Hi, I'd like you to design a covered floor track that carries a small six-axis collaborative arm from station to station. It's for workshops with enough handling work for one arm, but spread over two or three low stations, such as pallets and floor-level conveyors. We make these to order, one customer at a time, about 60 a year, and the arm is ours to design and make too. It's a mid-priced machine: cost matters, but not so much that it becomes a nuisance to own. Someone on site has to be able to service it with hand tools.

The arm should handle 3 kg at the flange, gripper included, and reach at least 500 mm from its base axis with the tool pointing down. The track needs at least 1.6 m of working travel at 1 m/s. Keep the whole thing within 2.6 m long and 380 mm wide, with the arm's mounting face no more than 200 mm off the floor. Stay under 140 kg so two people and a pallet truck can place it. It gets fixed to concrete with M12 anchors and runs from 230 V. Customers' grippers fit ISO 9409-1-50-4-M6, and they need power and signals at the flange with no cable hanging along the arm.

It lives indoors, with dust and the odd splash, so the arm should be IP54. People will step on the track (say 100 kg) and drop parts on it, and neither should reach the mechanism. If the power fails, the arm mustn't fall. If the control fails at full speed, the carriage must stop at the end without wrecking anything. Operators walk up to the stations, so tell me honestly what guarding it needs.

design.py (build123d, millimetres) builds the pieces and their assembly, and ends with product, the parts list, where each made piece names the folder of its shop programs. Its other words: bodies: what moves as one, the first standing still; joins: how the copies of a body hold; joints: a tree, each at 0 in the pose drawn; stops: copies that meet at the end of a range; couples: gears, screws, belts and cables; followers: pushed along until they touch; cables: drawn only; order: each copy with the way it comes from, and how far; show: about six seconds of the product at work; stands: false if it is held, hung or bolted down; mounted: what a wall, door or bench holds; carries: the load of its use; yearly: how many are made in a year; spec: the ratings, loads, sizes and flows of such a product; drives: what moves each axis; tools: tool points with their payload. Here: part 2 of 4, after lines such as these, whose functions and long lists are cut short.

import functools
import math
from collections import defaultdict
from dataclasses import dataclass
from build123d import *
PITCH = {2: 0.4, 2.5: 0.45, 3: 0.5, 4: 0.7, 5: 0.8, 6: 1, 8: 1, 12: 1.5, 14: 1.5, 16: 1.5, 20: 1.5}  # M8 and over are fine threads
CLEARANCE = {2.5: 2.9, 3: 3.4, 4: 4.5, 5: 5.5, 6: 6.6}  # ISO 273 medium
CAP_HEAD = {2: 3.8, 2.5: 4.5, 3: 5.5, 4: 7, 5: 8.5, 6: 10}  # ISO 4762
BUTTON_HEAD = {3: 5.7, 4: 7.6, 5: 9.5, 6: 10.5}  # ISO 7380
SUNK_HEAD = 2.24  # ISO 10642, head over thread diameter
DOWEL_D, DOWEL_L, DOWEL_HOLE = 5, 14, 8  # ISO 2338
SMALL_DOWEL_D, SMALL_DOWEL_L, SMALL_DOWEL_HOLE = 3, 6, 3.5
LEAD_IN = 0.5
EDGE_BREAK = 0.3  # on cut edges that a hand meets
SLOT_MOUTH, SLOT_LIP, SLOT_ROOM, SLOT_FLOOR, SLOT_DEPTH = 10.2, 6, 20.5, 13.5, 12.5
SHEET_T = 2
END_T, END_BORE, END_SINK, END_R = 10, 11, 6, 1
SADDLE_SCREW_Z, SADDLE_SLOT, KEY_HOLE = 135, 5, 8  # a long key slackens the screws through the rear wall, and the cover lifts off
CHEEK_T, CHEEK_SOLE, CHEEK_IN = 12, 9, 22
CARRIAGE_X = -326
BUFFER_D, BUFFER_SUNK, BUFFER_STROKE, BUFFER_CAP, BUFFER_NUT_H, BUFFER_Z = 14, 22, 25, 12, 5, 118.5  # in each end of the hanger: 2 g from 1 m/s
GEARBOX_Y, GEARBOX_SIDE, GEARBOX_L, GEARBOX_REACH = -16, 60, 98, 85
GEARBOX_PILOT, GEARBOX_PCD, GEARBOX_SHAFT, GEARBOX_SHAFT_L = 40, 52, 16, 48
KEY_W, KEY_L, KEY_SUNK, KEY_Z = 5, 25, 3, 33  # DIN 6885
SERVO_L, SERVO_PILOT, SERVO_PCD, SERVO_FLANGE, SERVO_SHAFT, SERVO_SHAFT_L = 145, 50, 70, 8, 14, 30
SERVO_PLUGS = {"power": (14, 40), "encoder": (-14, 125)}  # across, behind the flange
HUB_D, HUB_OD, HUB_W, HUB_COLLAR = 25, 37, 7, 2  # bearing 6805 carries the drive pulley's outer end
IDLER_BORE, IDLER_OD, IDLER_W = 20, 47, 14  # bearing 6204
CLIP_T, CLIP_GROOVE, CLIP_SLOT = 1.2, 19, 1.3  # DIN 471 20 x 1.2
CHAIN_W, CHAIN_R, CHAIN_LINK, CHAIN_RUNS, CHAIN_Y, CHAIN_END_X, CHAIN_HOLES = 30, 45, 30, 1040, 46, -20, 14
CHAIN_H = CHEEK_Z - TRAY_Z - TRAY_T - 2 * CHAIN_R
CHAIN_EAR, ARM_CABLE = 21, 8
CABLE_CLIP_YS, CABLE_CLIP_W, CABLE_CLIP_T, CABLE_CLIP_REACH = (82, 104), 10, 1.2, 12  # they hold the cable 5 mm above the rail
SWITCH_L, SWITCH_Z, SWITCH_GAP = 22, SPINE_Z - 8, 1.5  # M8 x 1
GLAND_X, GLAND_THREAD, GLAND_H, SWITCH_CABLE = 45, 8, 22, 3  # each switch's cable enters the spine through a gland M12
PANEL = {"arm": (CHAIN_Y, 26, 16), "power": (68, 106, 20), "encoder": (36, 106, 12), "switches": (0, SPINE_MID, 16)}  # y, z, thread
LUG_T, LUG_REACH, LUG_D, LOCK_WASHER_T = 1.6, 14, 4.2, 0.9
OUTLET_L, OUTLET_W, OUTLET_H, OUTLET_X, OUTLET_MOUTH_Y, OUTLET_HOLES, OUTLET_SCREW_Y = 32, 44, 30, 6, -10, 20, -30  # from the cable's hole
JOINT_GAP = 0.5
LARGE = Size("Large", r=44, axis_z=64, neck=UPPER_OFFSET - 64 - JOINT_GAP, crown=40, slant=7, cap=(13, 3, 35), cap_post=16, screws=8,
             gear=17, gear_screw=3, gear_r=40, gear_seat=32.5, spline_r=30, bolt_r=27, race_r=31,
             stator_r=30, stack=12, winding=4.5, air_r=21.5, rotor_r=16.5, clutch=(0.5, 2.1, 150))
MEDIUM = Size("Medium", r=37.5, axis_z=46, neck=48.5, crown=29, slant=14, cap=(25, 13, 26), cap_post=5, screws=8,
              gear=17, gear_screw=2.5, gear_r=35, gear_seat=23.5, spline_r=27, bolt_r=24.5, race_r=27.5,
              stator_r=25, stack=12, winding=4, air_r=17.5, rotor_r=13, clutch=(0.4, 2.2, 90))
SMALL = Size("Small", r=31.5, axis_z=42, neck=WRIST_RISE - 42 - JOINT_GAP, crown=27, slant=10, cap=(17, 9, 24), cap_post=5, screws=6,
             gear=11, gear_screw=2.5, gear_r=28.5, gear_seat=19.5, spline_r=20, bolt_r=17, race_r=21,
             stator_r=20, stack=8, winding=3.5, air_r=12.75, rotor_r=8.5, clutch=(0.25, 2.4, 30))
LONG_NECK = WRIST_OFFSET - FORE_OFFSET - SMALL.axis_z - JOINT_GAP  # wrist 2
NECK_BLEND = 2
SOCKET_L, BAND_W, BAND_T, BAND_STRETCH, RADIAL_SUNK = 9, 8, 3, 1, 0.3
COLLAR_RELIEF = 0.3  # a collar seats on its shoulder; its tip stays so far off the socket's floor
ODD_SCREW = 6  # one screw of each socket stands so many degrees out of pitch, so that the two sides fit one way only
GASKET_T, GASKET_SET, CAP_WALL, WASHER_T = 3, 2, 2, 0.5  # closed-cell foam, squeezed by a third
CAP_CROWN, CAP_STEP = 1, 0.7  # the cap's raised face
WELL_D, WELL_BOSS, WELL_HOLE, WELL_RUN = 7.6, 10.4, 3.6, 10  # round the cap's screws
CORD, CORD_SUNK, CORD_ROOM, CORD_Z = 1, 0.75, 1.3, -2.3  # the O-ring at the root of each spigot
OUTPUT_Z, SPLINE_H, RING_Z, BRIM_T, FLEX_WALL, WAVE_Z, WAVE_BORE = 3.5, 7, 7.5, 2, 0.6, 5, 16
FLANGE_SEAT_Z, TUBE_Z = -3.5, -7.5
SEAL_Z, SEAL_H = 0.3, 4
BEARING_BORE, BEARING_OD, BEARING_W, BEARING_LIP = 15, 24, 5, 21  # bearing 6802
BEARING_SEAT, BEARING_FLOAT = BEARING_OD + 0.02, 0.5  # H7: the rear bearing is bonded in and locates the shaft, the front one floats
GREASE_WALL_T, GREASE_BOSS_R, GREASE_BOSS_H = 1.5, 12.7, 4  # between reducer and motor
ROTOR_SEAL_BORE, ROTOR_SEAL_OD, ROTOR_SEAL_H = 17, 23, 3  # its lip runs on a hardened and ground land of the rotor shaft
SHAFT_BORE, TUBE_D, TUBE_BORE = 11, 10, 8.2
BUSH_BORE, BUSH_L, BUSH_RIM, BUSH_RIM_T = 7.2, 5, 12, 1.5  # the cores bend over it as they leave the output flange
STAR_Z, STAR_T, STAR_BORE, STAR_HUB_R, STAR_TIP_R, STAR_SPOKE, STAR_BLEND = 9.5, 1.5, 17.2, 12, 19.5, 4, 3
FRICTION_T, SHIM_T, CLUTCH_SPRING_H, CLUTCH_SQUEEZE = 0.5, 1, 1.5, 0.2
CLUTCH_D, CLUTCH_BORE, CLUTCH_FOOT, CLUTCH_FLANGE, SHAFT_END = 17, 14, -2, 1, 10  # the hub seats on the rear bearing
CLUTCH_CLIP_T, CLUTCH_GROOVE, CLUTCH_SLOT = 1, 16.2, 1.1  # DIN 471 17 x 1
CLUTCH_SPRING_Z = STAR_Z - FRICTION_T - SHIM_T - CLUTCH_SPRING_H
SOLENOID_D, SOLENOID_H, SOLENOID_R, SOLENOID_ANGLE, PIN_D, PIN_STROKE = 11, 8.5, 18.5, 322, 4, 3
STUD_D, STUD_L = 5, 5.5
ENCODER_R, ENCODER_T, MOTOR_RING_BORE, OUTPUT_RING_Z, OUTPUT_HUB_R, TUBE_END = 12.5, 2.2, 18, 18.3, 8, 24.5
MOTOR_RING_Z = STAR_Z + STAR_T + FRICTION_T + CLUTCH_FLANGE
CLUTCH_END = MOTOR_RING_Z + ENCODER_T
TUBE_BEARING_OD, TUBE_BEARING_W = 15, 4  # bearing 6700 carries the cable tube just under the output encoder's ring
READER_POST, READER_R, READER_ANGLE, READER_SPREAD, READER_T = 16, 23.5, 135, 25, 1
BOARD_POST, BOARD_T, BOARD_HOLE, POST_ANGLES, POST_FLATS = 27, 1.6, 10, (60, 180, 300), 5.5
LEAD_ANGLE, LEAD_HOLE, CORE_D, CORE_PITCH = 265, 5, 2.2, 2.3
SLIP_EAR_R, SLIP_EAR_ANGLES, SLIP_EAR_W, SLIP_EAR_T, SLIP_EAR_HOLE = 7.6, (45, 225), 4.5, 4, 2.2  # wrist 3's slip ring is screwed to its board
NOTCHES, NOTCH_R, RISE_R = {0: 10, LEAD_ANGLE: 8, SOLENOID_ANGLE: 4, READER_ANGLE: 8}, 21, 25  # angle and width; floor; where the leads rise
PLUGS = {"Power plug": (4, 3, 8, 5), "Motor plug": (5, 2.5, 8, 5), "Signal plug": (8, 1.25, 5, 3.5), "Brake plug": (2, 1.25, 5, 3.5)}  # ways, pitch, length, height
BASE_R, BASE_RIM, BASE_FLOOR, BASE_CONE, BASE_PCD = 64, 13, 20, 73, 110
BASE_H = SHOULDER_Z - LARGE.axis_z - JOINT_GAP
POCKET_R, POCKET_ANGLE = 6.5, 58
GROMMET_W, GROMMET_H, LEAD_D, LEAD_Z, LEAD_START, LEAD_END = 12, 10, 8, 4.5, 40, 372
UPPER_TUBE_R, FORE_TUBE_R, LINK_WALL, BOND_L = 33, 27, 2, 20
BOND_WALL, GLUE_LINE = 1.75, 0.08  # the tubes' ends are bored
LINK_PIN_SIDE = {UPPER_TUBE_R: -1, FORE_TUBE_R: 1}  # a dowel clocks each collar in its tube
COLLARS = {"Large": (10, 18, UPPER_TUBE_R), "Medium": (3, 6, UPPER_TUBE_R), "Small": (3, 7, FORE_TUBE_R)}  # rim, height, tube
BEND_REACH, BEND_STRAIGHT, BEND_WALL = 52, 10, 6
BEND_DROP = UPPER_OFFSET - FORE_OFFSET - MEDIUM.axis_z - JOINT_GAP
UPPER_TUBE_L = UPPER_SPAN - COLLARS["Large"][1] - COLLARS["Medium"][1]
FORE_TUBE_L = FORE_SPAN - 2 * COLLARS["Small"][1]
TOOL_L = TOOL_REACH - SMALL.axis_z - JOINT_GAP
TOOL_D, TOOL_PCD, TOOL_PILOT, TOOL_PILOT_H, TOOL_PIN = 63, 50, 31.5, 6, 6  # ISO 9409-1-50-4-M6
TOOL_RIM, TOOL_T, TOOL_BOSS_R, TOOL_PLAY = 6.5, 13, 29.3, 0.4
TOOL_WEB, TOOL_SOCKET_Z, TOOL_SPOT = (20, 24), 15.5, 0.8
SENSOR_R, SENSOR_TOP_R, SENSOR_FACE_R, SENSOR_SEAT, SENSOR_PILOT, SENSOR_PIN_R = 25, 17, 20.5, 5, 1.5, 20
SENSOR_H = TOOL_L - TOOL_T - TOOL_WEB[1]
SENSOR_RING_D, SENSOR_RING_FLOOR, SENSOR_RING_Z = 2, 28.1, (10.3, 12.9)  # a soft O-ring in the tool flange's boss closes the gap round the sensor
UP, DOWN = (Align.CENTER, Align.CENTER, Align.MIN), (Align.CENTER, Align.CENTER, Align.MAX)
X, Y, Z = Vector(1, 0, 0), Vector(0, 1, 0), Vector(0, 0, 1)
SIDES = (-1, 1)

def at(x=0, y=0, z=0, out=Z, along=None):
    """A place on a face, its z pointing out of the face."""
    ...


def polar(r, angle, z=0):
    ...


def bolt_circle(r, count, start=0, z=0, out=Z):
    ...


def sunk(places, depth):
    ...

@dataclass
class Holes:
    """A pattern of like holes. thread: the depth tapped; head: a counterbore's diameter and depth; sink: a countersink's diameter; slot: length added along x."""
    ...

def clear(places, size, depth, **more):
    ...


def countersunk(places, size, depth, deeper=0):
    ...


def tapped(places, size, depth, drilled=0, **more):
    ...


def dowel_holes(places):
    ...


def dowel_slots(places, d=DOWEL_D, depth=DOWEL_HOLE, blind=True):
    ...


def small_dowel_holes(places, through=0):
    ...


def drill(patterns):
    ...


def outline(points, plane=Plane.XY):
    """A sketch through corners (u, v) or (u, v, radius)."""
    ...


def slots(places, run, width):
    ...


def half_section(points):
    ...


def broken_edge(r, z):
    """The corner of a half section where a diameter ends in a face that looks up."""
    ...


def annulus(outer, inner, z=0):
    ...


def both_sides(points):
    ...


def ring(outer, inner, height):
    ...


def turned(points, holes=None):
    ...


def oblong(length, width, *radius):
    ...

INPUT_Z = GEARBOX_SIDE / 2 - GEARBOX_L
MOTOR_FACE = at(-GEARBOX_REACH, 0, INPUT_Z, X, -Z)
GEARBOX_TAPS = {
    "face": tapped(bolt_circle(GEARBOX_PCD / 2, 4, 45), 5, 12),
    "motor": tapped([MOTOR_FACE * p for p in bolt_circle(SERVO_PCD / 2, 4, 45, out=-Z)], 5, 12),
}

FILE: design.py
def spindle(r, start, end, collar_r, collar, play=0):
    """The half section of a shaft inside a bought unit, with a collar for its bearings; with play, of its room."""
    return [(0, start - play), (r + play, start - play), (r + play, collar[0] - play), (collar_r + play, collar[0] - play),
            (collar_r + play, collar[1] + play), (r + play, collar[1] + play), (r + play, end), (0, end)]


OUTPUT_SPINDLE = (GEARBOX_SHAFT / 2, INPUT_Z - 8, GEARBOX_SHAFT_L, 20, (-32, -14))
INPUT_SPINDLE = (13, GEARBOX_SHAFT / 2 + 1.5 - GEARBOX_REACH, -4, 18, (-50, -36))
SERVO_SPINDLE = (SERVO_SHAFT / 2, 15 - SERVO_L, SERVO_SHAFT_L, 16, (-75, -20))


def make_gearbox_case():
    with BuildPart() as case:
        Cylinder(GEARBOX_PILOT / 2 - 0.01, 3, align=UP)
        Cylinder(GEARBOX_SIDE / 2 - 0.2, GEARBOX_L - GEARBOX_SIDE, align=DOWN)
        with Locations((0, 0, INPUT_Z)):
            Box(GEARBOX_SIDE, GEARBOX_SIDE, GEARBOX_SIDE)
        with Locations(MOTOR_FACE):
            Cylinder(SERVO_PILOT / 2, GEARBOX_REACH, align=UP)
            Box(GEARBOX_SIDE, GEARBOX_SIDE, 25, align=UP)
            Cylinder(SERVO_PILOT / 2, 4, align=UP, mode=Mode.SUBTRACT)
        revolve(half_section(spindle(*OUTPUT_SPINDLE, 0.05)), Axis.Z, mode=Mode.SUBTRACT)
        with Locations(MOTOR_FACE * Rot(180, 0, 0)):
            add(turned(spindle(*INPUT_SPINDLE, 0.05)), mode=Mode.SUBTRACT)
        drill(GEARBOX_TAPS)
    return case.part


KEY_PLACE = at(0, GEARBOX_SHAFT / 2 - KEY_SUNK, KEY_Z, Y, Z)


def make_gearbox_output():
    with BuildPart() as shaft:
        revolve(half_section(spindle(*OUTPUT_SPINDLE)), Axis.Z)
        with Locations(KEY_PLACE):
            add(make_key(), mode=Mode.SUBTRACT)
    return shaft.part


def make_gearbox_input():
    with BuildPart() as hub:
        revolve(half_section(spindle(*INPUT_SPINDLE)), Axis.Z)
        Cylinder(SERVO_SHAFT / 2, SERVO_SHAFT_L + 1, align=DOWN, mode=Mode.SUBTRACT)
        with Locations((SERVO_SHAFT / 2, 0)):  # keyway
            Box(KEY_W, KEY_W, SERVO_SHAFT_L + 1, align=DOWN, mode=Mode.SUBTRACT)
    return hub.part


def make_key():
    with BuildPart() as key:
        with BuildSketch():
            SlotOverall(KEY_L, KEY_W)
        extrude(amount=KEY_W)
    return key.part


SERVO_SCREWS = bolt_circle(SERVO_PCD / 2, 4, 45, -SERVO_FLANGE, -Z)


def make_servo_case():
    with BuildPart() as case:
        extrude(outline(oblong(GEARBOX_SIDE, GEARBOX_SIDE, 3)), SERVO_L, dir=-Z)
        Cylinder(SERVO_PILOT / 2 - 0.01, 3, align=UP)
        with Locations(*SERVO_SCREWS):
            Box(20, 30, SERVO_L, align=(Align.MIN, Align.CENTER, Align.MIN), mode=Mode.SUBTRACT)
            Box(11, 30, SERVO_L, align=UP, mode=Mode.SUBTRACT)
            Cylinder(CLEARANCE[5] / 2, SERVO_FLANGE, align=DOWN, mode=Mode.SUBTRACT)
        with Locations(*[at(x, GEARBOX_SIDE / 2, -back, Y) for x, back in SERVO_PLUGS.values()]):  # keyed plugs
            Box(13, 24, 13, align=UP)
        revolve(half_section(spindle(*SERVO_SPINDLE, 0.05)), Axis.Z, mode=Mode.SUBTRACT)
    return case.part


def make_servo_rotor():
    with BuildPart() as shaft:
        revolve(half_section(spindle(*SERVO_SPINDLE)), Axis.Z)
        with BuildSketch(Plane(at(SERVO_SHAFT / 2 - KEY_SUNK, 0, SERVO_SHAFT_L - 12, X, Z))):  # its key
            SlotOverall(20, KEY_W)
        extrude(amount=KEY_W)
    return shaft.part


CHAIN_TOP_X = CARRIAGE_X + CHAIN_END_X - CHAIN_LINK
CHAIN_BEND_X = (CHAIN_TOP_X - CHAIN_RUNS) / 2
CHAIN_FOOT = at(-CHAIN_LINK / 2, 0, -CHAIN_R - CHAIN_H / 2, -Z)
CHAIN_TAPS = {"bushes": tapped([CHAIN_FOOT * Pos(0, s * CHAIN_HOLES / 2) for s in SIDES], 4, 9)}
CHAIN_END_TAPS = {"bushes": tapped([at(e * CHAIN_HOLES / 2, CHAIN_EAR) for e in SIDES], 4, 9)}


def chain_band(height):
    """The chain's side view, so high."""
    with BuildSketch(Plane.XZ) as band:
        with Locations((CHAIN_BEND_X, 0)):
            Circle(CHAIN_R + height / 2)
            Circle(CHAIN_R - height / 2, mode=Mode.SUBTRACT)
            Rectangle(4 * CHAIN_R, 4 * CHAIN_R, align=(Align.MIN, Align.CENTER), mode=Mode.SUBTRACT)
        for end, z in ((0, -CHAIN_R), (CHAIN_TOP_X, CHAIN_R)):
            with Locations((CHAIN_BEND_X, z)):
                Rectangle(end - CHAIN_BEND_X, height, align=(Align.MIN, Align.CENTER))
    return band.sketch


def make_energy_chain():
    links = [Pos(x, 0, z) for end, z in ((0, -CHAIN_R), (CHAIN_TOP_X, CHAIN_R)) for x in range(end - 3 * CHAIN_LINK // 2, int(CHAIN_BEND_X) + 10, -CHAIN_LINK)]
    links += [Pos(CHAIN_BEND_X, 0, 0) * Rot(0, -angle, 0) * Pos(0, 0, CHAIN_R) for angle in range(18, 180, 36)]
    with BuildPart() as chain:
        extrude(chain_band(CHAIN_H), CHAIN_W / 2, both=True)
        extrude(chain_band(CHAIN_H - 4), CHAIN_W / 2 - 4, both=True, mode=Mode.SUBTRACT)
        with Locations(*links):  # open between the crossbars
            Box(CHAIN_LINK - 12, CHAIN_W - 8, CHAIN_H + 4, mode=Mode.SUBTRACT)
        with Locations(CHAIN_FOOT):  # the fixed end bracket, which grips the cable
            Box(CHAIN_LINK, CHAIN_W, CHAIN_H, align=DOWN)
        extrude(chain_band(ARM_CABLE), ARM_CABLE / 2, both=True)  # its cable
        drill(CHAIN_TAPS)
    return chain.part


def make_chain_moving_end():
    with BuildPart() as bracket:
        Box(CHAIN_LINK, CHAIN_W, CHAIN_H, align=DOWN)
        with Locations((0, CHAIN_EAR)):
            Box(CHAIN_LINK, 2 * CHAIN_EAR - CHAIN_W, 9, align=DOWN)
        drill(CHAIN_END_TAPS)
    return bracket.part


def make_proximity_switch():
    return turned([(0, 0), (3.5, 0), (4, LEAD_IN), (4, SWITCH_L), (0, SWITCH_L)])


def panel_socket(thread, thread_l, flats, mouth, length):
    with BuildPart() as socket:
        Cylinder(thread / 2, thread_l, align=DOWN)
        with BuildSketch():
            RegularPolygon(flats / 2, 6, major_radius=False)
        extrude(amount=length / 4)
        Cylinder(mouth / 2, length, align=UP)
        extrude(annulus(0.42 * mouth, 0.3 * mouth, length / 2), length, mode=Mode.SUBTRACT)
        with Locations((0.36 * mouth, 0, length)):  # key
            Box(0.16 * mouth, 0.1 * mouth, length / 2, align=DOWN)
    return socket.part


def make_power_socket():
    return panel_socket(PANEL["power"][2], END_T, 25, 23, 24)


def make_arm_socket():
    return panel_socket(PANEL["arm"][2], END_T, 22, 17, 20)


def make_signal_socket():
    return panel_socket(PANEL["switches"][2], END_T, 19, 12, 14)


def make_encoder_socket():
    return panel_socket(PANEL["encoder"][2], END_T, 15, 8, 12)


def make_cable_gland():
    with BuildPart() as gland:
        r = SWITCH_CABLE / 2
        revolve(half_section([(4, -GLAND_THREAD), (6, -GLAND_THREAD), (6, 5.5), (8.4, 5.5), (8.4, 16), (6, GLAND_H), (r, GLAND_H), (r, 16), (4, 12)]), Axis.Z)
        with BuildSketch():
            RegularPolygon(7.5, 6, major_radius=False)
            Circle(4, mode=Mode.SUBTRACT)
        extrude(amount=3.5)
    return gland.part


def make_earth_lug():
    with BuildPart() as lug:
        with BuildSketch():
            Circle(4)
            Rectangle(8, 3, align=(Align.MIN, Align.CENTER))
            Circle(2.15, mode=Mode.SUBTRACT)
        extrude(amount=LUG_T)
        with Locations(at(LUG_REACH, 0, LUG_D / 2, X)):  # the crimp
            Cylinder(LUG_D / 2 - 0.05, 7, align=DOWN)
    return lug.part


def make_cable_clip():
    """A P-clip about its screw, its two legs screwed shut."""
    r = ARM_CABLE / 2
    with BuildPart() as clip:
        with BuildSketch(Plane.XZ):
            with Locations((CABLE_CLIP_REACH, 0)):
                Rectangle(CABLE_CLIP_REACH + CABLE_CLIP_W / 2, 2 * CABLE_CLIP_T, align=(Align.MAX, Align.MIN))
            with Locations((CABLE_CLIP_REACH, r + CABLE_CLIP_T)):
                Circle(r + CABLE_CLIP_T)
                Circle(r, mode=Mode.SUBTRACT)
        extrude(amount=CABLE_CLIP_W / 2, both=True)
        Hole(2.2)
    return clip.part


def make_hole_plug():
    r, lip = KEY_HOLE / 2, -SHEET_T - 1.2
    return turned([(0, lip), (r - LEAD_IN, lip), (r + 0.6, -SHEET_T), (r, -SHEET_T), (r, 0), (r + 2, 0), (r + 2, 1.5, 1), (0, 1.5)])


def make_arm_outlet():
    with BuildPart() as outlet:
        with Locations((OUTLET_X, (CHEEK_T - OUTLET_W) / 2)):
            Box(OUTLET_L, OUTLET_W, OUTLET_H, align=UP)
        fillet(outlet.edges().filter_by(Axis.Z), 4)
        with Locations(at(OUTLET_X - OUTLET_L / 2, OUTLET_MOUTH_Y, OUTLET_H / 2, -X)):  # M23 mouth: the base lead's plug lies along the track, over the plate
            Cylinder(11.5, 12, align=UP)
            Cylinder(9.5, 12, align=UP, mode=Mode.SUBTRACT)
        Cylinder(ARM_CABLE / 2 + 0.5, 10, align=UP, mode=Mode.SUBTRACT)
        with Locations(*[(OUTLET_X + e * OUTLET_HOLES / 2, OUTLET_SCREW_Y, OUTLET_H) for e in SIDES]):
            CounterBoreHole(CLEARANCE[4] / 2, 4, 5)
    return outlet.part


# ================================================================ arm: castings (A356, solution treated and aged to T6) and shells
def neck_face(s, neck=None):
    return at(neck or s.neck, 0, s.axis_z, X, Z)


def cap_seat(s):
    return Pos(0, 0, s.axis_z + s.crown) * Rot(0, -s.slant, 0)


def radial(s, r, z):
    odd, *rest = bolt_circle(r, s.screws, 180 / s.screws, z, X)
    return [Rot(0, 0, ODD_SCREW) * odd, *rest]


def socket_holes(s, face):
    """The screw holes round a socket, which the band covers."""
    return countersunk([face * p for p in radial(s, s.neck_r, -SOCKET_L / 2)], 3, s.neck_r - s.socket_r + 0.5, RADIAL_SUNK)


def socket_wall(s, z=0):
    """A socket's wall, from its mouth at z down to its floor."""
    return [(s.socket_r + LEAD_IN, z), (s.socket_r, z - LEAD_IN), (s.socket_r, z - SOCKET_L)]


def spigot_wall(s, z=0, length=SOCKET_L):
    """What fits a socket, from the tip up to z."""
    r = s.socket_r - 0.03
    return [(r - LEAD_IN, z - length), (r, z - length + LEAD_IN), (r, z)]


def spigot_part(s, section, holes, z=0):
    """A turned piece whose spigot, up to z, has a groove for the O-ring."""
    with BuildPart() as part:
        revolve(half_section(section), Axis.Z)
        extrude(annulus(s.socket_r, s.socket_r - CORD_SUNK, z + CORD_Z), CORD_ROOM, mode=Mode.SUBTRACT)
        drill(holes)
    return part.part


def o_ring(s):
    with BuildPart() as part:
        Torus(s.socket_r - CORD / 2, CORD / 2)
    return part.part


@functools.cache
def housing_skin(s, neck):
    """Barrel and neck with their blend, the barrel longer than it ends up."""
    with BuildPart() as skin:
        Cylinder(s.r, s.axis_z + s.r + 15, align=UP, rotation=(0, 0, 180))
        with Locations(neck_face(s, neck)):
            Cylinder(s.neck_r, neck, align=DOWN)
        fillet(skin.edges().filter_by(GeomType.BSPLINE), NECK_BLEND)
    return skin.part


def housing_bores(s):
    """Radius and depth of each step, from the mouth: reducer, stator, end winding, bearing, lip."""
    return [(s.gear_r, s.gear_seat), (s.stator_r + 0.025, s.stack_z + s.stack), (s.stator_r - 1, s.bearing_z),
            (BEARING_SEAT / 2, s.bearing_z + BEARING_W), (BEARING_LIP / 2, s.wall_z)]


def housing_holes(s, neck):
    return {
        "reducer": tapped(bolt_circle(s.gear_r - 3, s.screws, 180 / s.screws, s.gear_seat, -Z), s.gear_screw, s.gear_grip + 1, s.gear_grip + 2.2),
        "board posts": tapped([polar(s.post_r, a, s.wall_z) for a in POST_ANGLES], 3, 7, 8.5),
        "reader posts": tapped([polar(READER_R, READER_ANGLE + e * READER_SPREAD, s.wall_z) for e in SIDES], 3, 8, 8.8),
        "solenoid": tapped([polar(SOLENOID_R, SOLENOID_ANGLE, s.wall_z)], STUD_D, 9, 10.5),
        "motor leads": Holes([polar(s.lead_r, LEAD_ANGLE, s.wall_z)], LEAD_HOLE, s.wall_z - s.bearing_z),
        "socket": socket_holes(s, neck_face(s, neck)),
    }


def housing(s, neck):
    bores, start = [(0, 0)], 0
    for k, (r, depth) in enumerate(housing_bores(s)):
        bores += [(r + LEAD_IN, start), (r, start + LEAD_IN), (r, depth)] if k in (0, 1, 3) else [(r, start), (r, depth)]
        start = depth
    top, pocket, holes = s.axis_z + 2 * s.r, s.pocket_x - neck, housing_holes(s, neck)
    with BuildPart() as casting:
        add(housing_skin(s, neck))
        split(bisect_by=Plane(cap_seat(s)), keep=Keep.BOTTOM)
        revolve(half_section(bores + [(s.room_r, s.wall_z), (s.room_r, top), (0, top)]), Axis.Z, mode=Mode.SUBTRACT)
        with Locations(neck_face(s, neck)):  # socket, and the cable pocket that opens into the room under the cap
            add(turned([(0, 0), *socket_wall(s), (s.pocket_r, -SOCKET_L), (s.pocket_r, pocket), (0, pocket)]), mode=Mode.SUBTRACT)
        drill(holes)
        for h in (holes["reader posts"], holes["solenoid"]):  # the drills' points, which break into the motor's room
            r = (h.d - PITCH[h.d]) / 2
            with Locations(*sunk(h.places, h.depth)):
                Cone(0, r, 0.6 * r, align=DOWN, mode=Mode.SUBTRACT)
    return casting.part


def cap_section(s, wall):
    (height, skirt, top), r = s.cap, s.r + 0.3
    with BuildSketch(Plane.XZ) as section:
        with BuildLine():
            knee, edge = (r - skirt / 6 - wall, skirt - wall / 6), (top - wall / 4, height - CAP_CROWN - CAP_STEP - wall)
            Polyline((0, height - wall), (0, 0), (r - wall, 0))
            side = Line((r - wall, 0), knee)
            TangentArc(knee, edge, tangent=side % 1)
            rim = edge if wall else Line(edge, (top, height - CAP_CROWN)) @ 1
            TangentArc((0, height - wall), rim, tangent=(1, 0))
        make_face()
    return section.sketch


def cap_posts(s):
    """The tops of the three posts, as the cap sees them."""
    return [(cap_seat(s) * Pos(0, 0, GASKET_SET)).inverse() * polar(s.post_r, a, s.board_z + BOARD_T + s.cap_post) for a in POST_ANGLES]


def cap_wells(s, d, z):
    """Round each screw, z above its post. The elbow's two low wells lie so near the skirt that they run out through it"""
    posts = cap_posts(s)
    with BuildSketch(Plane(posts[0] * polar(s.post_r, POST_ANGLES[0], -z).inverse())) as wells:
        for angle in POST_ANGLES:
            with Locations(polar(s.post_r, angle)):
                if s is MEDIUM and angle != 180:
                    SlotCenterPoint((WELL_RUN / 2, 0), (0, 0), d)
                else:
                    Circle(d / 2)
    return wells.sketch


def cap(s):
    with BuildPart() as room:
        revolve(cap_section(s, CAP_WALL), Axis.Z)
        extrude(cap_wells(s, WELL_BOSS, 0), s.r, mode=Mode.SUBTRACT)
    with BuildPart() as shell:
        revolve(cap_section(s, 0), Axis.Z)
        add(room.part, mode=Mode.SUBTRACT)
        extrude(cap_wells(s, WELL_D, CAP_WALL), s.r, mode=Mode.SUBTRACT)
        with Locations(*cap_posts(s)):
            Cylinder(WELL_HOLE / 2, CAP_WALL, align=UP, mode=Mode.SUBTRACT)
    return shell.part


def gasket_radii(s):
    return s.r + 0.8, s.room_r + 0.5


def gasket(s):
    return ring(*gasket_radii(s), GASKET_T)


def band(s):
    return ring(s.neck_r + BAND_T - BAND_STRETCH, s.neck_r - BAND_STRETCH, BAND_W)


BEND_END = at(BEND_REACH, 0, -BEND_DROP, X, -Z)
BEND_HOLES = {"elbow": socket_holes(MEDIUM, Location()), "forearm": socket_holes(SMALL, BEND_END)}


@functools.cache
def bend_body(wall=0, past=0):
    """The forearm's bend, tapering from the elbow's size to the wrist's; with a wall, the room inside it."""
    reach, drop = BEND_REACH - BEND_STRAIGHT, BEND_DROP - BEND_STRAIGHT
    with BuildPart() as body:
        for angle in range(0, 91, 15):
            t = math.radians(angle)
            with BuildSketch(Plane((reach * (1 - math.cos(t)), 0, -BEND_STRAIGHT - drop * math.sin(t)), x_dir=Y, z_dir=(math.sin(t), 0, -math.cos(t)))):
                Circle(SMALL.neck_r + (MEDIUM.neck_r - SMALL.neck_r) * math.cos(t) ** 2 - wall)
        loft()
        for s, face in ((MEDIUM, Location()), (SMALL, BEND_END)):
            with Locations(face * Pos(0, 0, -BEND_STRAIGHT) * Rot(0, 0, 90)):
                Cylinder(s.neck_r - wall, BEND_STRAIGHT + past, align=UP)
    return body.part


def make_forearm_bend():
    with BuildPart() as bend:
        add(bend_body())
        add(bend_body(BEND_WALL, 1), mode=Mode.SUBTRACT)
        for s, face in ((MEDIUM, Location()), (SMALL, BEND_END)):
            with Locations(face):
                add(turned([(0, 0), *socket_wall(s), (0, -SOCKET_L)]), mode=Mode.SUBTRACT)
        drill(BEND_HOLES)
    return bend.part


BASE_ROOM_R, BASE_THROAT_R = 44, 35
BASE_SECTION = [(BASE_ROOM_R, 0), (BASE_R - LEAD_IN, 0), (BASE_R, LEAD_IN), *broken_edge(BASE_R, BASE_RIM), (BASE_R - 1, BASE_RIM), (BASE_R - 1, BASE_FLOOR + 1), (LARGE.r, BASE_CONE),
                *broken_edge(LARGE.r, BASE_H - SOCKET_L), (LARGE.neck_r, BASE_H - SOCKET_L), *broken_edge(LARGE.neck_r, BASE_H), *socket_wall(LARGE, BASE_H),
                (BASE_THROAT_R, BASE_H - SOCKET_L), (BASE_THROAT_R, BASE_CONE - 3), (BASE_ROOM_R, BASE_CONE - 25)]
BASE_HOLES = {
    "plate": clear(bolt_circle(BASE_PCD / 2, 4, 45, BASE_FLOOR), 6, BASE_FLOOR),
    "pin": dowel_holes([at(BASE_PCD / 2, out=-Z)]),
    "pin slot": dowel_slots([at(-BASE_PCD / 2, out=-Z)]),
    "socket": socket_holes(LARGE, Pos(0, 0, BASE_H)),
}


def base_pocket():
    """The V-shaped scoop round a base screw, about the screw."""
    a, reach = math.radians(POCKET_ANGLE), 22
    tip = -POCKET_R / math.sin(a)
    return [(tip + reach, reach * math.tan(a)), (tip, 0, POCKET_R), (tip + reach, -reach * math.tan(a))]


def make_arm_base():
    with BuildPart() as base:
        revolve(half_section(BASE_SECTION), Axis.Z)
        for place in BASE_HOLES["plate"].places:
            extrude(outline(base_pocket(), Plane(place)), BASE_H, dir=Z, mode=Mode.SUBTRACT)
        with Locations((0, BASE_R)):  # the lead's way out
            Box(GROMMET_W, BASE_R, GROMMET_H, align=UP, mode=Mode.SUBTRACT)
        drill(BASE_HOLES)
    return base.part


def collar_bore(s):
    return min(s.socket_r - 7, COLLARS[s.name][2] - LINK_WALL - 3)


def collar_section(s):
    rim, height, tube = COLLARS[s.name]
    bond, bore, spigot = tube - BOND_WALL - GLUE_LINE, collar_bore(s), SOCKET_L - COLLAR_RELIEF
    return [(bore, -spigot), *spigot_wall(s, 0, spigot), (s.r, 0), (s.r, rim), (tube + 0.5, height), (bond, height), (bond, height + BOND_L - 1),
            (bond - LEAD_IN, height + BOND_L), (bond - 2, height + BOND_L), (bond - 2, height), (bore, rim)]


def link_pin(tube, z):
    side = LINK_PIN_SIDE[tube]
    return at(side * tube, 0, z, X * side)


def collar_holes(s):
    _, height, tube = COLLARS[s.name]
    return {
        "socket": tapped(radial(s, s.socket_r, -SOCKET_L / 2), 3, s.socket_r - collar_bore(s) + 0.5),
        "pin": small_dowel_holes([link_pin(tube, height + BOND_L / 2)], SMALL_DOWEL_L),
    }


def collar(s):
    return spigot_part(s, collar_section(s), collar_holes(s))


def link_section(r, length):
    seat = r - BOND_WALL
    end = [(r, 0), (seat + LEAD_IN, 0), (seat, LEAD_IN), (seat, BOND_L + 1), (r - LINK_WALL, BOND_L + 2)]
    return end + [(u, length - z) for u, z in reversed(end)]


def link_holes(r, length):
    return {"pins": small_dowel_holes([link_pin(r, z) for z in (BOND_L / 2, length - BOND_L / 2)], SMALL_DOWEL_L)}


def make_upper_arm_tube():
    return turned(link_section(UPPER_TUBE_R, UPPER_TUBE_L), link_holes(UPPER_TUBE_R, UPPER_TUBE_L))


def make_forearm_tube():
    return turned(link_section(FORE_TUBE_R, FORE_TUBE_L), link_holes(FORE_TUBE_R, FORE_TUBE_L))


TOOL_ROOM_R, TOOL_WAY_R = 23, 6
TOOL_HOUSING_L = TOOL_L - TOOL_RIM - TOOL_PLAY
TOOL_HOUSING_SECTION = [(TOOL_BOSS_R + TOOL_PLAY, LEAD_IN - TOOL_HOUSING_L), (TOOL_BOSS_R + TOOL_PLAY + LEAD_IN, -TOOL_HOUSING_L), (TOOL_D / 2 - EDGE_BREAK, -TOOL_HOUSING_L), (TOOL_D / 2, EDGE_BREAK - TOOL_HOUSING_L),
                        *broken_edge(TOOL_D / 2, -SOCKET_L), (SMALL.neck_r, -SOCKET_L), *broken_edge(SMALL.neck_r, 0),
                        *socket_wall(SMALL), (TOOL_ROOM_R, -SOCKET_L), (TOOL_ROOM_R, -TOOL_WEB[0]), (TOOL_WAY_R, -TOOL_WEB[0]), (TOOL_WAY_R, -TOOL_WEB[1]),
                        (SENSOR_R + 0.03, -TOOL_WEB[1]), (SENSOR_R + 0.03, -TOOL_WEB[1] - 2), (TOOL_BOSS_R + TOOL_PLAY, -TOOL_WEB[1] - 2)]
TOOL_HOUSING_HOLES = {
    "socket": socket_holes(SMALL, Location()),
    "sensor": clear(bolt_circle(SENSOR_TOP_R, 3, 30, -TOOL_WEB[0]), 3, TOOL_WEB[1] - TOOL_WEB[0]),
    "sensor pin": dowel_slots([at(-SENSOR_PIN_R, 0, -TOOL_WEB[1], -Z)], SMALL_DOWEL_D, TOOL_WEB[1] - TOOL_WEB[0], blind=False),
    "tool socket": Holes([at(0, -TOOL_D / 2, -TOOL_SOCKET_Z, -Y)], 8, 9.5, thread=9.5, head=(12, TOOL_SPOT)),
}


def make_tool_housing():
    return turned(TOOL_HOUSING_SECTION, TOOL_HOUSING_HOLES)


TOOL_BACK = TOOL_T + SENSOR_PILOT
SENSOR_GROOVE = [(TOOL_BOSS_R, SENSOR_RING_Z[0]), (SENSOR_RING_FLOOR, SENSOR_RING_Z[0]), (SENSOR_RING_FLOOR, SENSOR_RING_Z[1]), (TOOL_BOSS_R, SENSOR_RING_Z[1])]
TOOL_FLANGE_SECTION = [(TOOL_PILOT / 2 + LEAD_IN, 0), (TOOL_D / 2 - LEAD_IN, 0), (TOOL_D / 2, LEAD_IN), *broken_edge(TOOL_D / 2, TOOL_RIM), (TOOL_BOSS_R, TOOL_RIM),
                       *SENSOR_GROOVE, (TOOL_BOSS_R, TOOL_BACK - LEAD_IN), (TOOL_BOSS_R - LEAD_IN, TOOL_BACK), (SENSOR_R + 0.3, TOOL_BACK), (SENSOR_R + 0.03, TOOL_BACK - 0.3),
                       (SENSOR_R + 0.03, TOOL_T), (0, TOOL_T), (0, TOOL_PILOT_H), (TOOL_PILOT / 2, TOOL_PILOT_H), (TOOL_PILOT / 2, LEAD_IN)]
TOOL_FLANGE_HOLES = {
    "tool": tapped(bolt_circle(TOOL_PCD / 2, 4, 45, out=-Z), 6, 8, 10, sink=7.5),
    "pin": Holes([at(0, -TOOL_PCD / 2, 0, -Z)], TOOL_PIN, TOOL_PILOT_H, reamed=True, blind=True),
    "sensor": tapped(bolt_circle(SENSOR_FACE_R, 3, 90, TOOL_T), 3, 6, 7.5),
    "sensor pin": dowel_slots([at(SENSOR_PIN_R, 0, TOOL_T)], SMALL_DOWEL_D, SMALL_DOWEL_HOLE),
}


def make_tool_flange():
    return turned(TOOL_FLANGE_SECTION, TOOL_FLANGE_HOLES)


# ================================================================ arm: made parts inside a joint
def flange_section(s):
    tip, pilot, top, floor, tube = -JOINT_GAP - SOCKET_L, s.spline_r + 0.03, OUTPUT_Z + 2, OUTPUT_Z - BEARING_W - BEARING_FLOAT, TUBE_D / 2 + 0.03
    seat, lip, bore = BEARING_SEAT / 2, BEARING_LIP / 2, TUBE_BORE / 2
    return [(bore + LEAD_IN, tip), *spigot_wall(s, -JOINT_GAP), (s.hub_r, -JOINT_GAP), (s.hub_r, top - 1), (s.hub_r - LEAD_IN, top),
            (pilot + LEAD_IN, top), (pilot, top - LEAD_IN), (pilot, OUTPUT_Z), (seat + LEAD_IN, OUTPUT_Z), (seat, OUTPUT_Z - LEAD_IN), (seat, floor), (lip, floor),
            (lip, floor - 0.5), (tube + 0.3, floor - 0.5), (tube, floor - 0.8), (tube, TUBE_Z), (bore, TUBE_Z), (bore, tip + LEAD_IN)]


def flange_holes(s):
    tip = -JOINT_GAP - SOCKET_L
    return {
        "spline": clear(bolt_circle(s.bolt_r, s.screws, 0, tip, -Z), s.gear_screw, OUTPUT_Z - tip, head=(2 * s.gear_screw, FLANGE_SEAT_Z - tip)),
        "socket": tapped(radial(s, s.socket_r, tip + SOCKET_L / 2), 3, 8, 9.5),
    }


def output_flange(s):
    return spigot_part(s, flange_section(s), flange_holes(s), -JOINT_GAP)


def grease_wall_section(s):
    rim, seat, bore, top, foot = s.gear_r - 0.03, ROTOR_SEAL_OD / 2, ROTOR_SEAL_BORE / 2 + 0.5, s.gear_seat, s.gear_seat - GREASE_BOSS_H
    return [(bore, top), (rim, top), (rim, s.brim_z), (GREASE_BOSS_R, s.brim_z), (GREASE_BOSS_R, foot), (seat + 0.3, foot), (seat, foot + 0.3),
            (seat, foot + ROTOR_SEAL_H), (bore, foot + ROTOR_SEAL_H)]


def brim_holes(s, z=RING_Z):
    return {"housing": clear(bolt_circle(s.gear_r - 3, s.screws, 180 / s.screws, z, -Z), s.gear_screw, s.gear_seat - z)}


def grease_wall(s):
    return turned(grease_wall_section(s), brim_holes(s, s.brim_z))

def shaft_section(s, stock=0):
    """With stock: as turned, before its seats and the seal's land are ground."""
    journal, wave, magnet, hub = (r + stock for r in (BEARING_BORE / 2 + 0.005, WAVE_BORE / 2 + 0.02, s.rotor_r - 0.015, CLUTCH_BORE / 2 + 0.02))  # k5, pressed, bonded, pressed
    start, collar_z, end, shoulder = OUTPUT_Z - BEARING_W, s.stack_z + s.stack + 2, s.wall_z + SHAFT_END, min(magnet, ROTOR_SEAL_BORE / 2 + stock)
    step = [(shoulder, s.stack_z - 3), (magnet - stock - LEAD_IN, s.stack_z - 3), (magnet, s.stack_z - 2)] if magnet > shoulder else []
    return [(SHAFT_BORE / 2, start), (journal - stock - 0.3, start), (journal, start + LEAD_IN), (journal, OUTPUT_Z), (wave - stock - 0.1, OUTPUT_Z), (wave, OUTPUT_Z + LEAD_IN),
            (wave, OUTPUT_Z + SPLINE_H), (shoulder, OUTPUT_Z + SPLINE_H), *step, (magnet, collar_z), (s.rotor_r + 1, collar_z), (s.rotor_r + 1, collar_z + 2),
            (8.5, collar_z + 2), (8.5, s.bearing_z), (journal, s.bearing_z), (journal, s.bearing_z + BEARING_W - 0.3), (hub, s.bearing_z + BEARING_W - 0.3),
            (hub, end - LEAD_IN), (hub - stock - 0.3, end), (SHAFT_BORE / 2, end)]


def rotor_shaft(s):
    return turned(shaft_section(s))


def tube_length(s):
    return s.wall_z + TUBE_END - TUBE_Z


def cable_tube(s):
    return ring(TUBE_D / 2, TUBE_BORE / 2, tube_length(s))


def clutch_section():
    bore, sleeve, spigot, seat = CLUTCH_BORE / 2, CLUTCH_D / 2 - 0.03, MOTOR_RING_BORE / 2 - 0.02, TUBE_BEARING_OD / 2 + 0.01
    flange, floor = MOTOR_RING_Z - CLUTCH_FLANGE, CLUTCH_END - TUBE_BEARING_W
    return [(bore + 0.3, CLUTCH_FOOT), (sleeve - 0.3, CLUTCH_FOOT), (sleeve, CLUTCH_FOOT + LEAD_IN), (sleeve, flange), (ENCODER_R, flange), (ENCODER_R, MOTOR_RING_Z),
            (spigot, MOTOR_RING_Z), (spigot, CLUTCH_END - 0.3), (spigot - 0.3, CLUTCH_END), (seat + 0.3, CLUTCH_END), (seat, CLUTCH_END - 0.3), (seat, floor),
            (bore, floor), (bore, CLUTCH_FOOT + LEAD_IN)]


def make_clutch_hub():
    with BuildPart() as hub:
        revolve(half_section(clutch_section()), Axis.Z)
        extrude(annulus(CLUTCH_D, CLUTCH_GROOVE / 2, CLUTCH_SPRING_Z - CLUTCH_CLIP_T), CLUTCH_SLOT, mode=Mode.SUBTRACT)
    return hub.part


def star_outline():
    with BuildSketch() as sketch:
        Circle(STAR_HUB_R)
        for angle in (0, 90):
            SlotOverall(2 * STAR_TIP_R, STAR_SPOKE, rotation=angle)
        fillet([v for v in sketch.vertices() if math.hypot(v.X, v.Y) < STAR_HUB_R + 0.1], STAR_BLEND)
    return sketch.sketch


def make_brake_star():
    with BuildPart() as star:
        extrude(star_outline(), STAR_T)
        Hole(STAR_BORE / 2)
    return star.part


def make_friction_ring():
    return ring(STAR_HUB_R, STAR_BORE / 2, FRICTION_T)


def board_outline(s):
    """Seen from the side of the bridge, which faces the motor."""
    with BuildSketch() as sketch:
        Circle(s.board_r)
        for angle, width in NOTCHES.items():
            with Locations(polar(NOTCH_R, -angle)):
                RectangleRounded(s.board_r, width, 1.5, align=(Align.MIN, Align.CENTER), mode=Mode.SUBTRACT)
    return sketch.sketch


def drive_board(s):
    with BuildPart() as board:
        extrude(board_outline(s), BOARD_T)
        Hole(BOARD_HOLE / 2)
        with Locations(*[polar(s.post_r, a) for a in POST_ANGLES]):
            Hole(1.6)
        if s is SMALL:
            with Locations(*[polar(SLIP_EAR_R, -a) for a in SLIP_EAR_ANGLES]):
                Hole(SLIP_EAR_HOLE / 2)
    return board.part


# ================================================================ arm: bought parts
def flex_r(s):
    return s.gear * 2.54 / 2  # the frame size is the pitch diameter in tenths of an inch


def race(s, play):
    """The crossed rollers' V between the output bearing's rings, from the output side."""
    r, mid = s.race_r + play, (OUTPUT_Z + SPLINE_H + s.brim_z - BRIM_T) / 2
    return [(r, mid - 2), (r + 2, mid), (r, mid + 2)]


def spline_taps(s):
    return {"flange": tapped(bolt_circle(s.bolt_r, s.screws, 0, OUTPUT_Z, -Z), s.gear_screw, SPLINE_H - 1)}


def circular_spline(s):
    bore, top = flex_r(s) + 0.1, OUTPUT_Z + SPLINE_H
    return turned([(bore, OUTPUT_Z), (s.spline_r - LEAD_IN, OUTPUT_Z), (s.spline_r, OUTPUT_Z + LEAD_IN), (s.spline_r, top), (bore, top)], spline_taps(s))


def roller_inner_ring(s):
    bore, r, low, high = flex_r(s) + 1.5, s.race_r, OUTPUT_Z + SPLINE_H, s.brim_z - BRIM_T - 0.5
    return turned([(bore, low), (r, low), *race(s, 0), (r, high), (bore, high)])


def roller_outer_ring(s):
    bore, r, high = s.race_r + 0.05, s.gear_r - 0.01, s.brim_z - BRIM_T
    return turned([(r, RING_Z), (bore, RING_Z), *race(s, 0.05), (bore, high), (r, high)], brim_holes(s))


def flexspline(s):
    r, top, rim = flex_r(s), s.brim_z, s.gear_r - 0.01
    return turned([(r - FLEX_WALL, WAVE_Z - 1), (r, WAVE_Z - 1), (r, top - 0.3 - FLEX_WALL), (s.race_r + 0.5, top - 0.3 - FLEX_WALL), (s.race_r + 0.5, top - BRIM_T), (rim, top - BRIM_T),
                   (rim, top - LEAD_IN), (rim - LEAD_IN, top), (s.race_r + 1, top), (s.race_r + 1, top - 0.3), (r - FLEX_WALL, top - 0.3)], brim_holes(s))


def wave_generator(s):
    return ring(flex_r(s) - FLEX_WALL - 0.1, WAVE_BORE / 2, OUTPUT_Z + SPLINE_H - WAVE_Z)


def stator(s):
    coil_in, coil_out, top = s.air_r + 1.3, s.stator_r - 2, s.stack + s.winding
    return turned([(s.air_r, 0), (coil_in, 0), (coil_in, -s.winding, 1), (coil_out, -s.winding, 1), (coil_out, 0), (s.stator_r, 0),
                   (s.stator_r, s.stack), (coil_out, s.stack), (coil_out, top, 1), (coil_in, top, 1), (coil_in, s.stack), (s.air_r, s.stack)])


def rotor(s):
    return ring(s.air_r - 0.5, s.rotor_r, s.stack + 4)


def output_seal(s):
    return turned([(s.hub_r + 1, 0), (s.gear_r + 0.1, 0), (s.gear_r + 0.1, SEAL_H), (s.gear_r - 1.5, SEAL_H), (s.gear_r - 1.5, 1.5), (s.hub_r + 2, 1.5),
                   (s.hub_r + 1.5, 3.5), (s.hub_r - 0.2, 3.5), (s.hub_r - 0.2, 2)])


def make_cable_bush():
    r, bore, rim = TUBE_BORE / 2 + 0.02, BUSH_BORE / 2, BUSH_RIM / 2
    return turned([(bore, -BUSH_RIM_T, BUSH_RIM_T), (rim, -BUSH_RIM_T), (rim, 0), (r, 0), (r, BUSH_L - 1), (r - 0.3, BUSH_L), (bore, BUSH_L)])


def make_rotor_seal():
    lip, rim = ROTOR_SEAL_BORE / 2 - 0.15, ROTOR_SEAL_OD / 2 + 0.1
    return turned([(lip + 0.8, 0), (rim, 0), (rim, ROTOR_SEAL_H), (rim - 1, ROTOR_SEAL_H), (rim - 1, 1), (lip + 1.4, 1), (lip + 1, 2.6), (lip, 2.6), (lip, 1.6)])


def clutch_spring(s):
    t = s.clutch[0]
    rise = (CLUTCH_SPRING_H + CLUTCH_SQUEEZE - t) / 2
    edges = [Edge.make_spline([polar(r, a, rise * (1 + math.cos(math.radians(3 * a)))).position for a in range(0, 360, 10)], periodic=True) for r in (STAR_BORE / 2, STAR_HUB_R)]
    with BuildPart() as washer:
        extrude(Face.make_surface_from_curves(*edges), t, dir=Z)
    return washer.part


def make_clutch_shim():
    return ring(STAR_HUB_R, CLUTCH_D / 2, SHIM_T)


def bearing_inner(bore, outside, width, corner=0.4):
    r = bore / 2
    return turned([(r, 0, corner), (r + 0.16 * (outside - bore), 0), (r + 0.16 * (outside - bore), width), (r, width, corner)])


def bearing_outer(bore, outside, width, corner=0.4):
    r = bore / 2 + 0.16 * (outside - bore) + 0.05
    return turned([(r, 0), (outside / 2, 0, corner), (outside / 2, width, corner), (r, width)])


def make_tube_bearing_inner():
    return bearing_inner(TUBE_D, TUBE_BEARING_OD, TUBE_BEARING_W, 0.2)


def make_tube_bearing_outer():
    return bearing_outer(TUBE_D, TUBE_BEARING_OD, TUBE_BEARING_W, 0.2)


def make_pulley_bearing_inner():
    return bearing_inner(HUB_D, HUB_OD, HUB_W)


def make_pulley_bearing_outer():
    return bearing_outer(HUB_D, HUB_OD, HUB_W)


def make_rotor_bearing_inner():
    return bearing_inner(BEARING_BORE, BEARING_OD, BEARING_W)


def make_rotor_bearing_outer():
    return bearing_outer(BEARING_BORE, BEARING_OD, BEARING_W)


def make_idler_bearing_inner():
    return bearing_inner(IDLER_BORE, IDLER_OD, IDLER_W)


def make_idler_bearing_outer():
    return bearing_outer(IDLER_BORE, IDLER_OD, IDLER_W)


POST_STUD_L, ARMATURE = 6, (1, 4)


def make_brake_solenoid():
    top, way = ARMATURE[1] + PIN_STROKE, PIN_D / 2 + 0.05
    return turned([(0, -STUD_L), (STUD_D / 2, -STUD_L), (STUD_D / 2, 0), (SOLENOID_D / 2, 0), (SOLENOID_D / 2, SOLENOID_H), (way, SOLENOID_H), (way, top), (2.55, top), (2.55, ARMATURE[0]), (0, ARMATURE[0])])


def make_brake_pin():
    return turned([(0, ARMATURE[0]), (2.5, ARMATURE[0]), (2.5, ARMATURE[1]), (PIN_D / 2, ARMATURE[1]), (PIN_D / 2, STAR_Z - 0.5), (0, STAR_Z - 0.5)])


def make_motor_encoder_ring():
    return ring(ENCODER_R, MOTOR_RING_BORE / 2, ENCODER_T)


OUTPUT_RING_TAP = {"set screw": tapped([at(OUTPUT_HUB_R, 0, (OUTPUT_RING_Z + ENCODER_T + TUBE_END) / 2, X)], 3, OUTPUT_HUB_R - TUBE_BORE / 2)}


def make_output_encoder_ring():
    """Its hub seats on the tube bearing's inner ring, which sets the gap to the reader."""
    bore, top = TUBE_D / 2 + 0.005, OUTPUT_RING_Z + ENCODER_T
    return turned([(bore, CLUTCH_END), (bore + 0.7, CLUTCH_END), (bore + 2, CLUTCH_END + 2), (bore + 2, OUTPUT_RING_Z), (ENCODER_R, OUTPUT_RING_Z), (ENCODER_R, top),
                   (OUTPUT_HUB_R, top), (OUTPUT_HUB_R, TUBE_END), (bore, TUBE_END)], OUTPUT_RING_TAP)


READER_SCREWS = [polar(READER_R, e * READER_SPREAD, READER_T) for e in SIDES]


def make_encoder_reader():
    with BuildPart() as reader:
        extrude(outline([(8, -5), (19, -13.5), (23, -13.5), (26.5, -6), (26.5, 6), (23, 13.5), (19, 13.5), (8, 5)]), READER_T)
        with Locations((ENCODER_R - 2, 0, READER_T / 2)):  # a sensor on each face
            Box(4, 5, READER_T + 1.6)
        with Locations(*READER_SCREWS):
            Hole(1.6)
    return reader.part


def post_tap(length):
    return {"top": tapped([at(0, 0, length)], 3, min(length - 1, 7))}


def post(length):
    with BuildPart() as part:
        with BuildSketch():
            RegularPolygon(POST_FLATS / 2, 6, major_radius=False, rotation=30)
        extrude(amount=length)
        Cylinder(1.5, POST_STUD_L, align=DOWN)
        drill(post_tap(length))
    return part.part


def plug(ways, pitch, length, height):
    """A right-angle header with its plug in, lying on the board; its mouth points along x."""
    width = ways * pitch + 1.5
    with BuildPart() as part:
        Box(length, width, height, align=(Align.MIN, Align.CENTER, Align.MIN))
        with Locations((length, 0, height)):  # keyed latch
            Box(length / 2, width / 3, 1.6, align=(Align.MAX, Align.CENTER, Align.CENTER))
    return part.part


def make_power_plug():
    return plug(*PLUGS["Power plug"])


def make_motor_plug():
    return plug(*PLUGS["Motor plug"])


def make_signal_plug():
    return plug(*PLUGS["Signal plug"])


def make_brake_plug():
    return plug(*PLUGS["Brake plug"])


SLIP_SPINDLE = (2, 0, 7.5, 3.2, (2.5, 6))
SLIP_FLANGE_Z, SLIP_R, SLIP_H = BOARD_POST + BOARD_T - TUBE_END, 6.5, 5
SLIP_STUB_D, SLIP_STUB_L, SLEEVE_D, SLEEVE_L = 6.5, 8, 8.5, 6  # a silicone sleeve turns the rotor with the cable tube, and takes up their run-out
SLIP_TAPS = {"ears": tapped([Rot(0, 0, a) * at(SLIP_EAR_R, 0, SLIP_FLANGE_Z, -Z) for a in SLIP_EAR_ANGLES], 2, SLIP_EAR_T)}


def make_slip_ring_rotor():
    with BuildPart() as part:
        revolve(half_section(spindle(*SLIP_SPINDLE)), Axis.Z)
        Cylinder(SLIP_STUB_D / 2, SLIP_STUB_L, align=DOWN)
    return part.part


def make_slip_ring_sleeve():
    bore, r = SLIP_STUB_D / 2 - 0.05, SLEEVE_D / 2
    return turned([(bore, 0), (r - LEAD_IN, 0), (r, 2 * LEAD_IN), (r, SLEEVE_L), (bore, SLEEVE_L)])


def make_slip_ring_stator():
    r, top = BOARD_HOLE / 2 - 0.2, SLIP_FLANGE_Z + SLIP_H
    with BuildPart() as part:
        revolve(half_section([(0, 0.5), (r, 0.5), (r, SLIP_FLANGE_Z), (SLIP_R, SLIP_FLANGE_Z), (SLIP_R, top), (0, top)]), Axis.Z)
        extrude(slots([polar(0, SLIP_EAR_ANGLES[0], SLIP_FLANGE_Z)], 2 * SLIP_EAR_R, SLIP_EAR_W), SLIP_EAR_T)
        drill(SLIP_TAPS)
        revolve(half_section(spindle(*SLIP_SPINDLE, 0.05)), Axis.Z, mode=Mode.SUBTRACT)
    return part.part


SENSOR_HOLES = {
    "housing": tapped(bolt_circle(SENSOR_TOP_R, 3, 30, SENSOR_H), 3, 7),
    "flange": clear(bolt_circle(SENSOR_FACE_R, 3, 90, SENSOR_H), 3, SENSOR_H, head=(6, SENSOR_H - SENSOR_SEAT)),
    "pins": small_dowel_holes([at(SENSOR_PIN_R, 0, 0, -Z), at(-SENSOR_PIN_R, 0, SENSOR_H)]),
}


def make_force_sensor():
    return turned([(0, 0), (SENSOR_R, 0), (SENSOR_R, SENSOR_H - LEAD_IN), (SENSOR_R - LEAD_IN, SENSOR_H), (0, SENSOR_H)], SENSOR_HOLES)


def make_sensor_ring():
    with BuildPart() as part:
        Torus(TOOL_BOSS_R + TOOL_PLAY - SENSOR_RING_D / 2, SENSOR_RING_D / 2)
    return part.part


def make_tool_socket():
    return panel_socket(8, 7, 10, 8, 6)


def make_base_lead():
    with BuildPart() as lead:
        with Locations(at(0, LEAD_START, LEAD_Z, Y)):
            Cylinder(LEAD_D / 2, LEAD_END - LEAD_START, align=UP)
        with Locations((0, (LEAD_START + BASE_R) / 2)):  # moulded grommet
            Box(GROMMET_W, BASE_R - LEAD_START, GROMMET_H, align=UP)
        with Locations((0, LEAD_START + 1.6), (0, BASE_R + 1.6)):
            Box(GROMMET_W + 4, 3.2, GROMMET_H + 2, align=UP)
    return lead.part


def make_lead_sleeve():
    return turned([(0, 0), (3.5, 0), (3.5, 10), (5.5, 10), (5.5, 26), (3.5, 26), (3.5, 42), (0, 42)])


def make_lead_plug():
    with BuildPart() as part:
        revolve(half_section([(0, 42), (8, 42), (10, 44), (10, 50), (12, 50), (12, 62), (10.5, 62), (10.5, 66), (11.5, 66), (11.5, 98), (10.5, 98),
                              (10.5, 102), (13, 102), (13, 127), (12.5, 128), (11.55, 128), (11.55, 116), (0, 116)]), Axis.Z)
        with Locations(*bolt_circle(13.6, 16, z=114)):  # grip of the coupling nut
            Cylinder(1.1, 16, mode=Mode.SUBTRACT)
    return part.part


# ================================================================ fasteners
def screw(kind, d, length):
    tip = [(0, -length), (0.4 * d, -length), (d / 2, 0.1 * d - length)]
    with BuildPart() as part:
        if kind == "Cap":
            top = d
            revolve(half_section(tip + [(d / 2, 0), (CAP_HEAD[d] / 2, 0), (CAP_HEAD[d] / 2, 0.9 * d), (CAP_HEAD[d] / 2 - 0.1 * d, d), (0, d)]), Axis.Z)
        elif kind == "Button":
            top, r = 0.55 * d, BUTTON_HEAD[d] / 2
            revolve(half_section(tip + [(d / 2, 0), (r, 0), (r, 0.15 * top), (0.8 * r, 0.6 * top), (0.45 * r, top), (0, top)]), Axis.Z)
        elif kind == "Sunk":
            top, r = 0, SUNK_HEAD * d / 2
            revolve(half_section(tip + [(d / 2, d / 2 - r), (r, 0), (0, 0)]), Axis.Z)
        else:
            top = 0
            revolve(half_section(tip + [(d / 2, 0), (0, 0)]), Axis.Z)
        with BuildSketch(Plane.XY.offset(top)):
            RegularPolygon({"Cap": 0.4, "Set": 0.25}.get(kind, 0.32) * d, 6, major_radius=False)
        extrude(amount=-0.4 * d, mode=Mode.SUBTRACT)
    return part.part


NUT_TOP, NUT_BOTTOM, NUT_L = 2, 11, 20
SLOT_NUT_TAP = {"screw": tapped([at(0, 0, -NUT_TOP)], 6, NUT_BOTTOM - NUT_TOP)}


def make_slot_nut():
    with BuildPart() as nut:
        extrude(outline(both_sides([(4.9, -NUT_TOP), (4.9, -SLOT_LIP), (9.7, -SLOT_LIP), (9.7, -8.5), (7.2, -NUT_BOTTOM)]), Plane.YZ), NUT_L / 2, both=True)
        drill(SLOT_NUT_TAP)
    return nut.part


def hexagon_nut(d, flats, height):
    with BuildPart() as nut:
        with BuildSketch():
            RegularPolygon(flats / 2, 6, major_radius=False)
        extrude(amount=height)
        Hole(d / 2)
    return nut.part


def make_sealing_washer():
    return ring(3.5, 1.6, WASHER_T)


def make_switch_nut():
    return hexagon_nut(8, 13, 4)


def make_lock_nut():
    return hexagon_nut(6, 10, 5.2)


def make_buffer_nut():
    return hexagon_nut(BUFFER_D, 17, BUFFER_NUT_H)


def make_lock_washer():
    with BuildPart() as washer:
        extrude(annulus(3.8, 2.05), LOCK_WASHER_T)
        with Locations(Location((3, 0, LOCK_WASHER_T / 2), (30, 0, 0))):  # the slanting split
            Box(3, 0.3, 4 * LOCK_WASHER_T, mode=Mode.SUBTRACT)
    return washer.part


def circlip(groove, thickness, back, lug, lug_width, gap, hole):
    """A DIN 471 ring on its groove's floor; back is its width opposite the gap."""
    inner, across = groove / 2, (gap + lug_width) / 2
    with BuildPart() as clip:
        with BuildSketch() as flat:
            with Locations((0, 0.2 * back)):
                Circle(inner + 0.8 * back)  # off centre: the ring thins towards its lugs
            with Locations((-across, -0.6 * inner), (across, -0.6 * inner)):
                Rectangle(lug_width, inner + lug, align=(Align.CENTER, Align.MAX))
            Circle(inner + lug, mode=Mode.INTERSECT)
            Circle(inner, mode=Mode.SUBTRACT)
            Rectangle(gap, inner + 2 * lug, align=(Align.CENTER, Align.MAX), mode=Mode.SUBTRACT)
            fillet(flat.vertices(), 0.15 * back)
            down = math.sqrt((inner + lug - hole) ** 2 - across**2)
            with Locations((-across, -down), (across, -down)):
                Circle(hole / 2, mode=Mode.SUBTRACT)  # for the pliers
        extrude(amount=thickness)
    return clip.part


def make_circlip():
    return circlip(CLIP_GROOVE, CLIP_T, back=2.6, lug=4, lug_width=4, gap=3.6, hole=2)


def make_clutch_circlip():
    return circlip(CLUTCH_GROOVE, CLUTCH_CLIP_T, back=2.3, lug=3.8, lug_width=3.4, gap=3.3, hole=1.7)


def dowel(d, length):
    r, taper = d / 2, 0.16 * d
    return turned([(0, 0), (r - 0.2, 0), (r, taper), (r, length - taper), (r - 0.2, length), (0, length)])


def make_dowel():
    return dowel(DOWEL_D, DOWEL_L)


def make_small_dowel():
    return dowel(SMALL_DOWEL_D, SMALL_DOWEL_L)


# ================================================================ the pieces of each joint size
def make_long_neck_housing():
    return housing(SMALL, LONG_NECK)


def make_large_housing():
    return housing(LARGE, LARGE.neck)


def make_medium_housing():
    return housing(MEDIUM, MEDIUM.neck)


def make_small_housing():
    return housing(SMALL, SMALL.neck)


def make_large_cap():
    return cap(LARGE)


def make_medium_cap():
    return cap(MEDIUM)


def make_small_cap():
    return cap(SMALL)


def make_large_gasket():
    return gasket(LARGE)


def make_medium_gasket():
    return gasket(MEDIUM)


def make_small_gasket():
    return gasket(SMALL)


def make_large_band():
    return band(LARGE)


def make_medium_band():
    return band(MEDIUM)


def make_small_band():
    return band(SMALL)


def make_large_collar():
    return collar(LARGE)


def make_medium_collar():
    return collar(MEDIUM)


def make_small_collar():
    return collar(SMALL)


def make_large_output_flange():
    return output_flange(LARGE)


def make_medium_output_flange():
    return output_flange(MEDIUM)


def make_small_output_flange():
    return output_flange(SMALL)


def make_large_grease_wall():
    return grease_wall(LARGE)


def make_medium_grease_wall():
    return grease_wall(MEDIUM)


def make_small_grease_wall():
    return grease_wall(SMALL)


def make_large_rotor_shaft():
    return rotor_shaft(LARGE)


def make_medium_rotor_shaft():
    return rotor_shaft(MEDIUM)


def make_small_rotor_shaft():
    return rotor_shaft(SMALL)
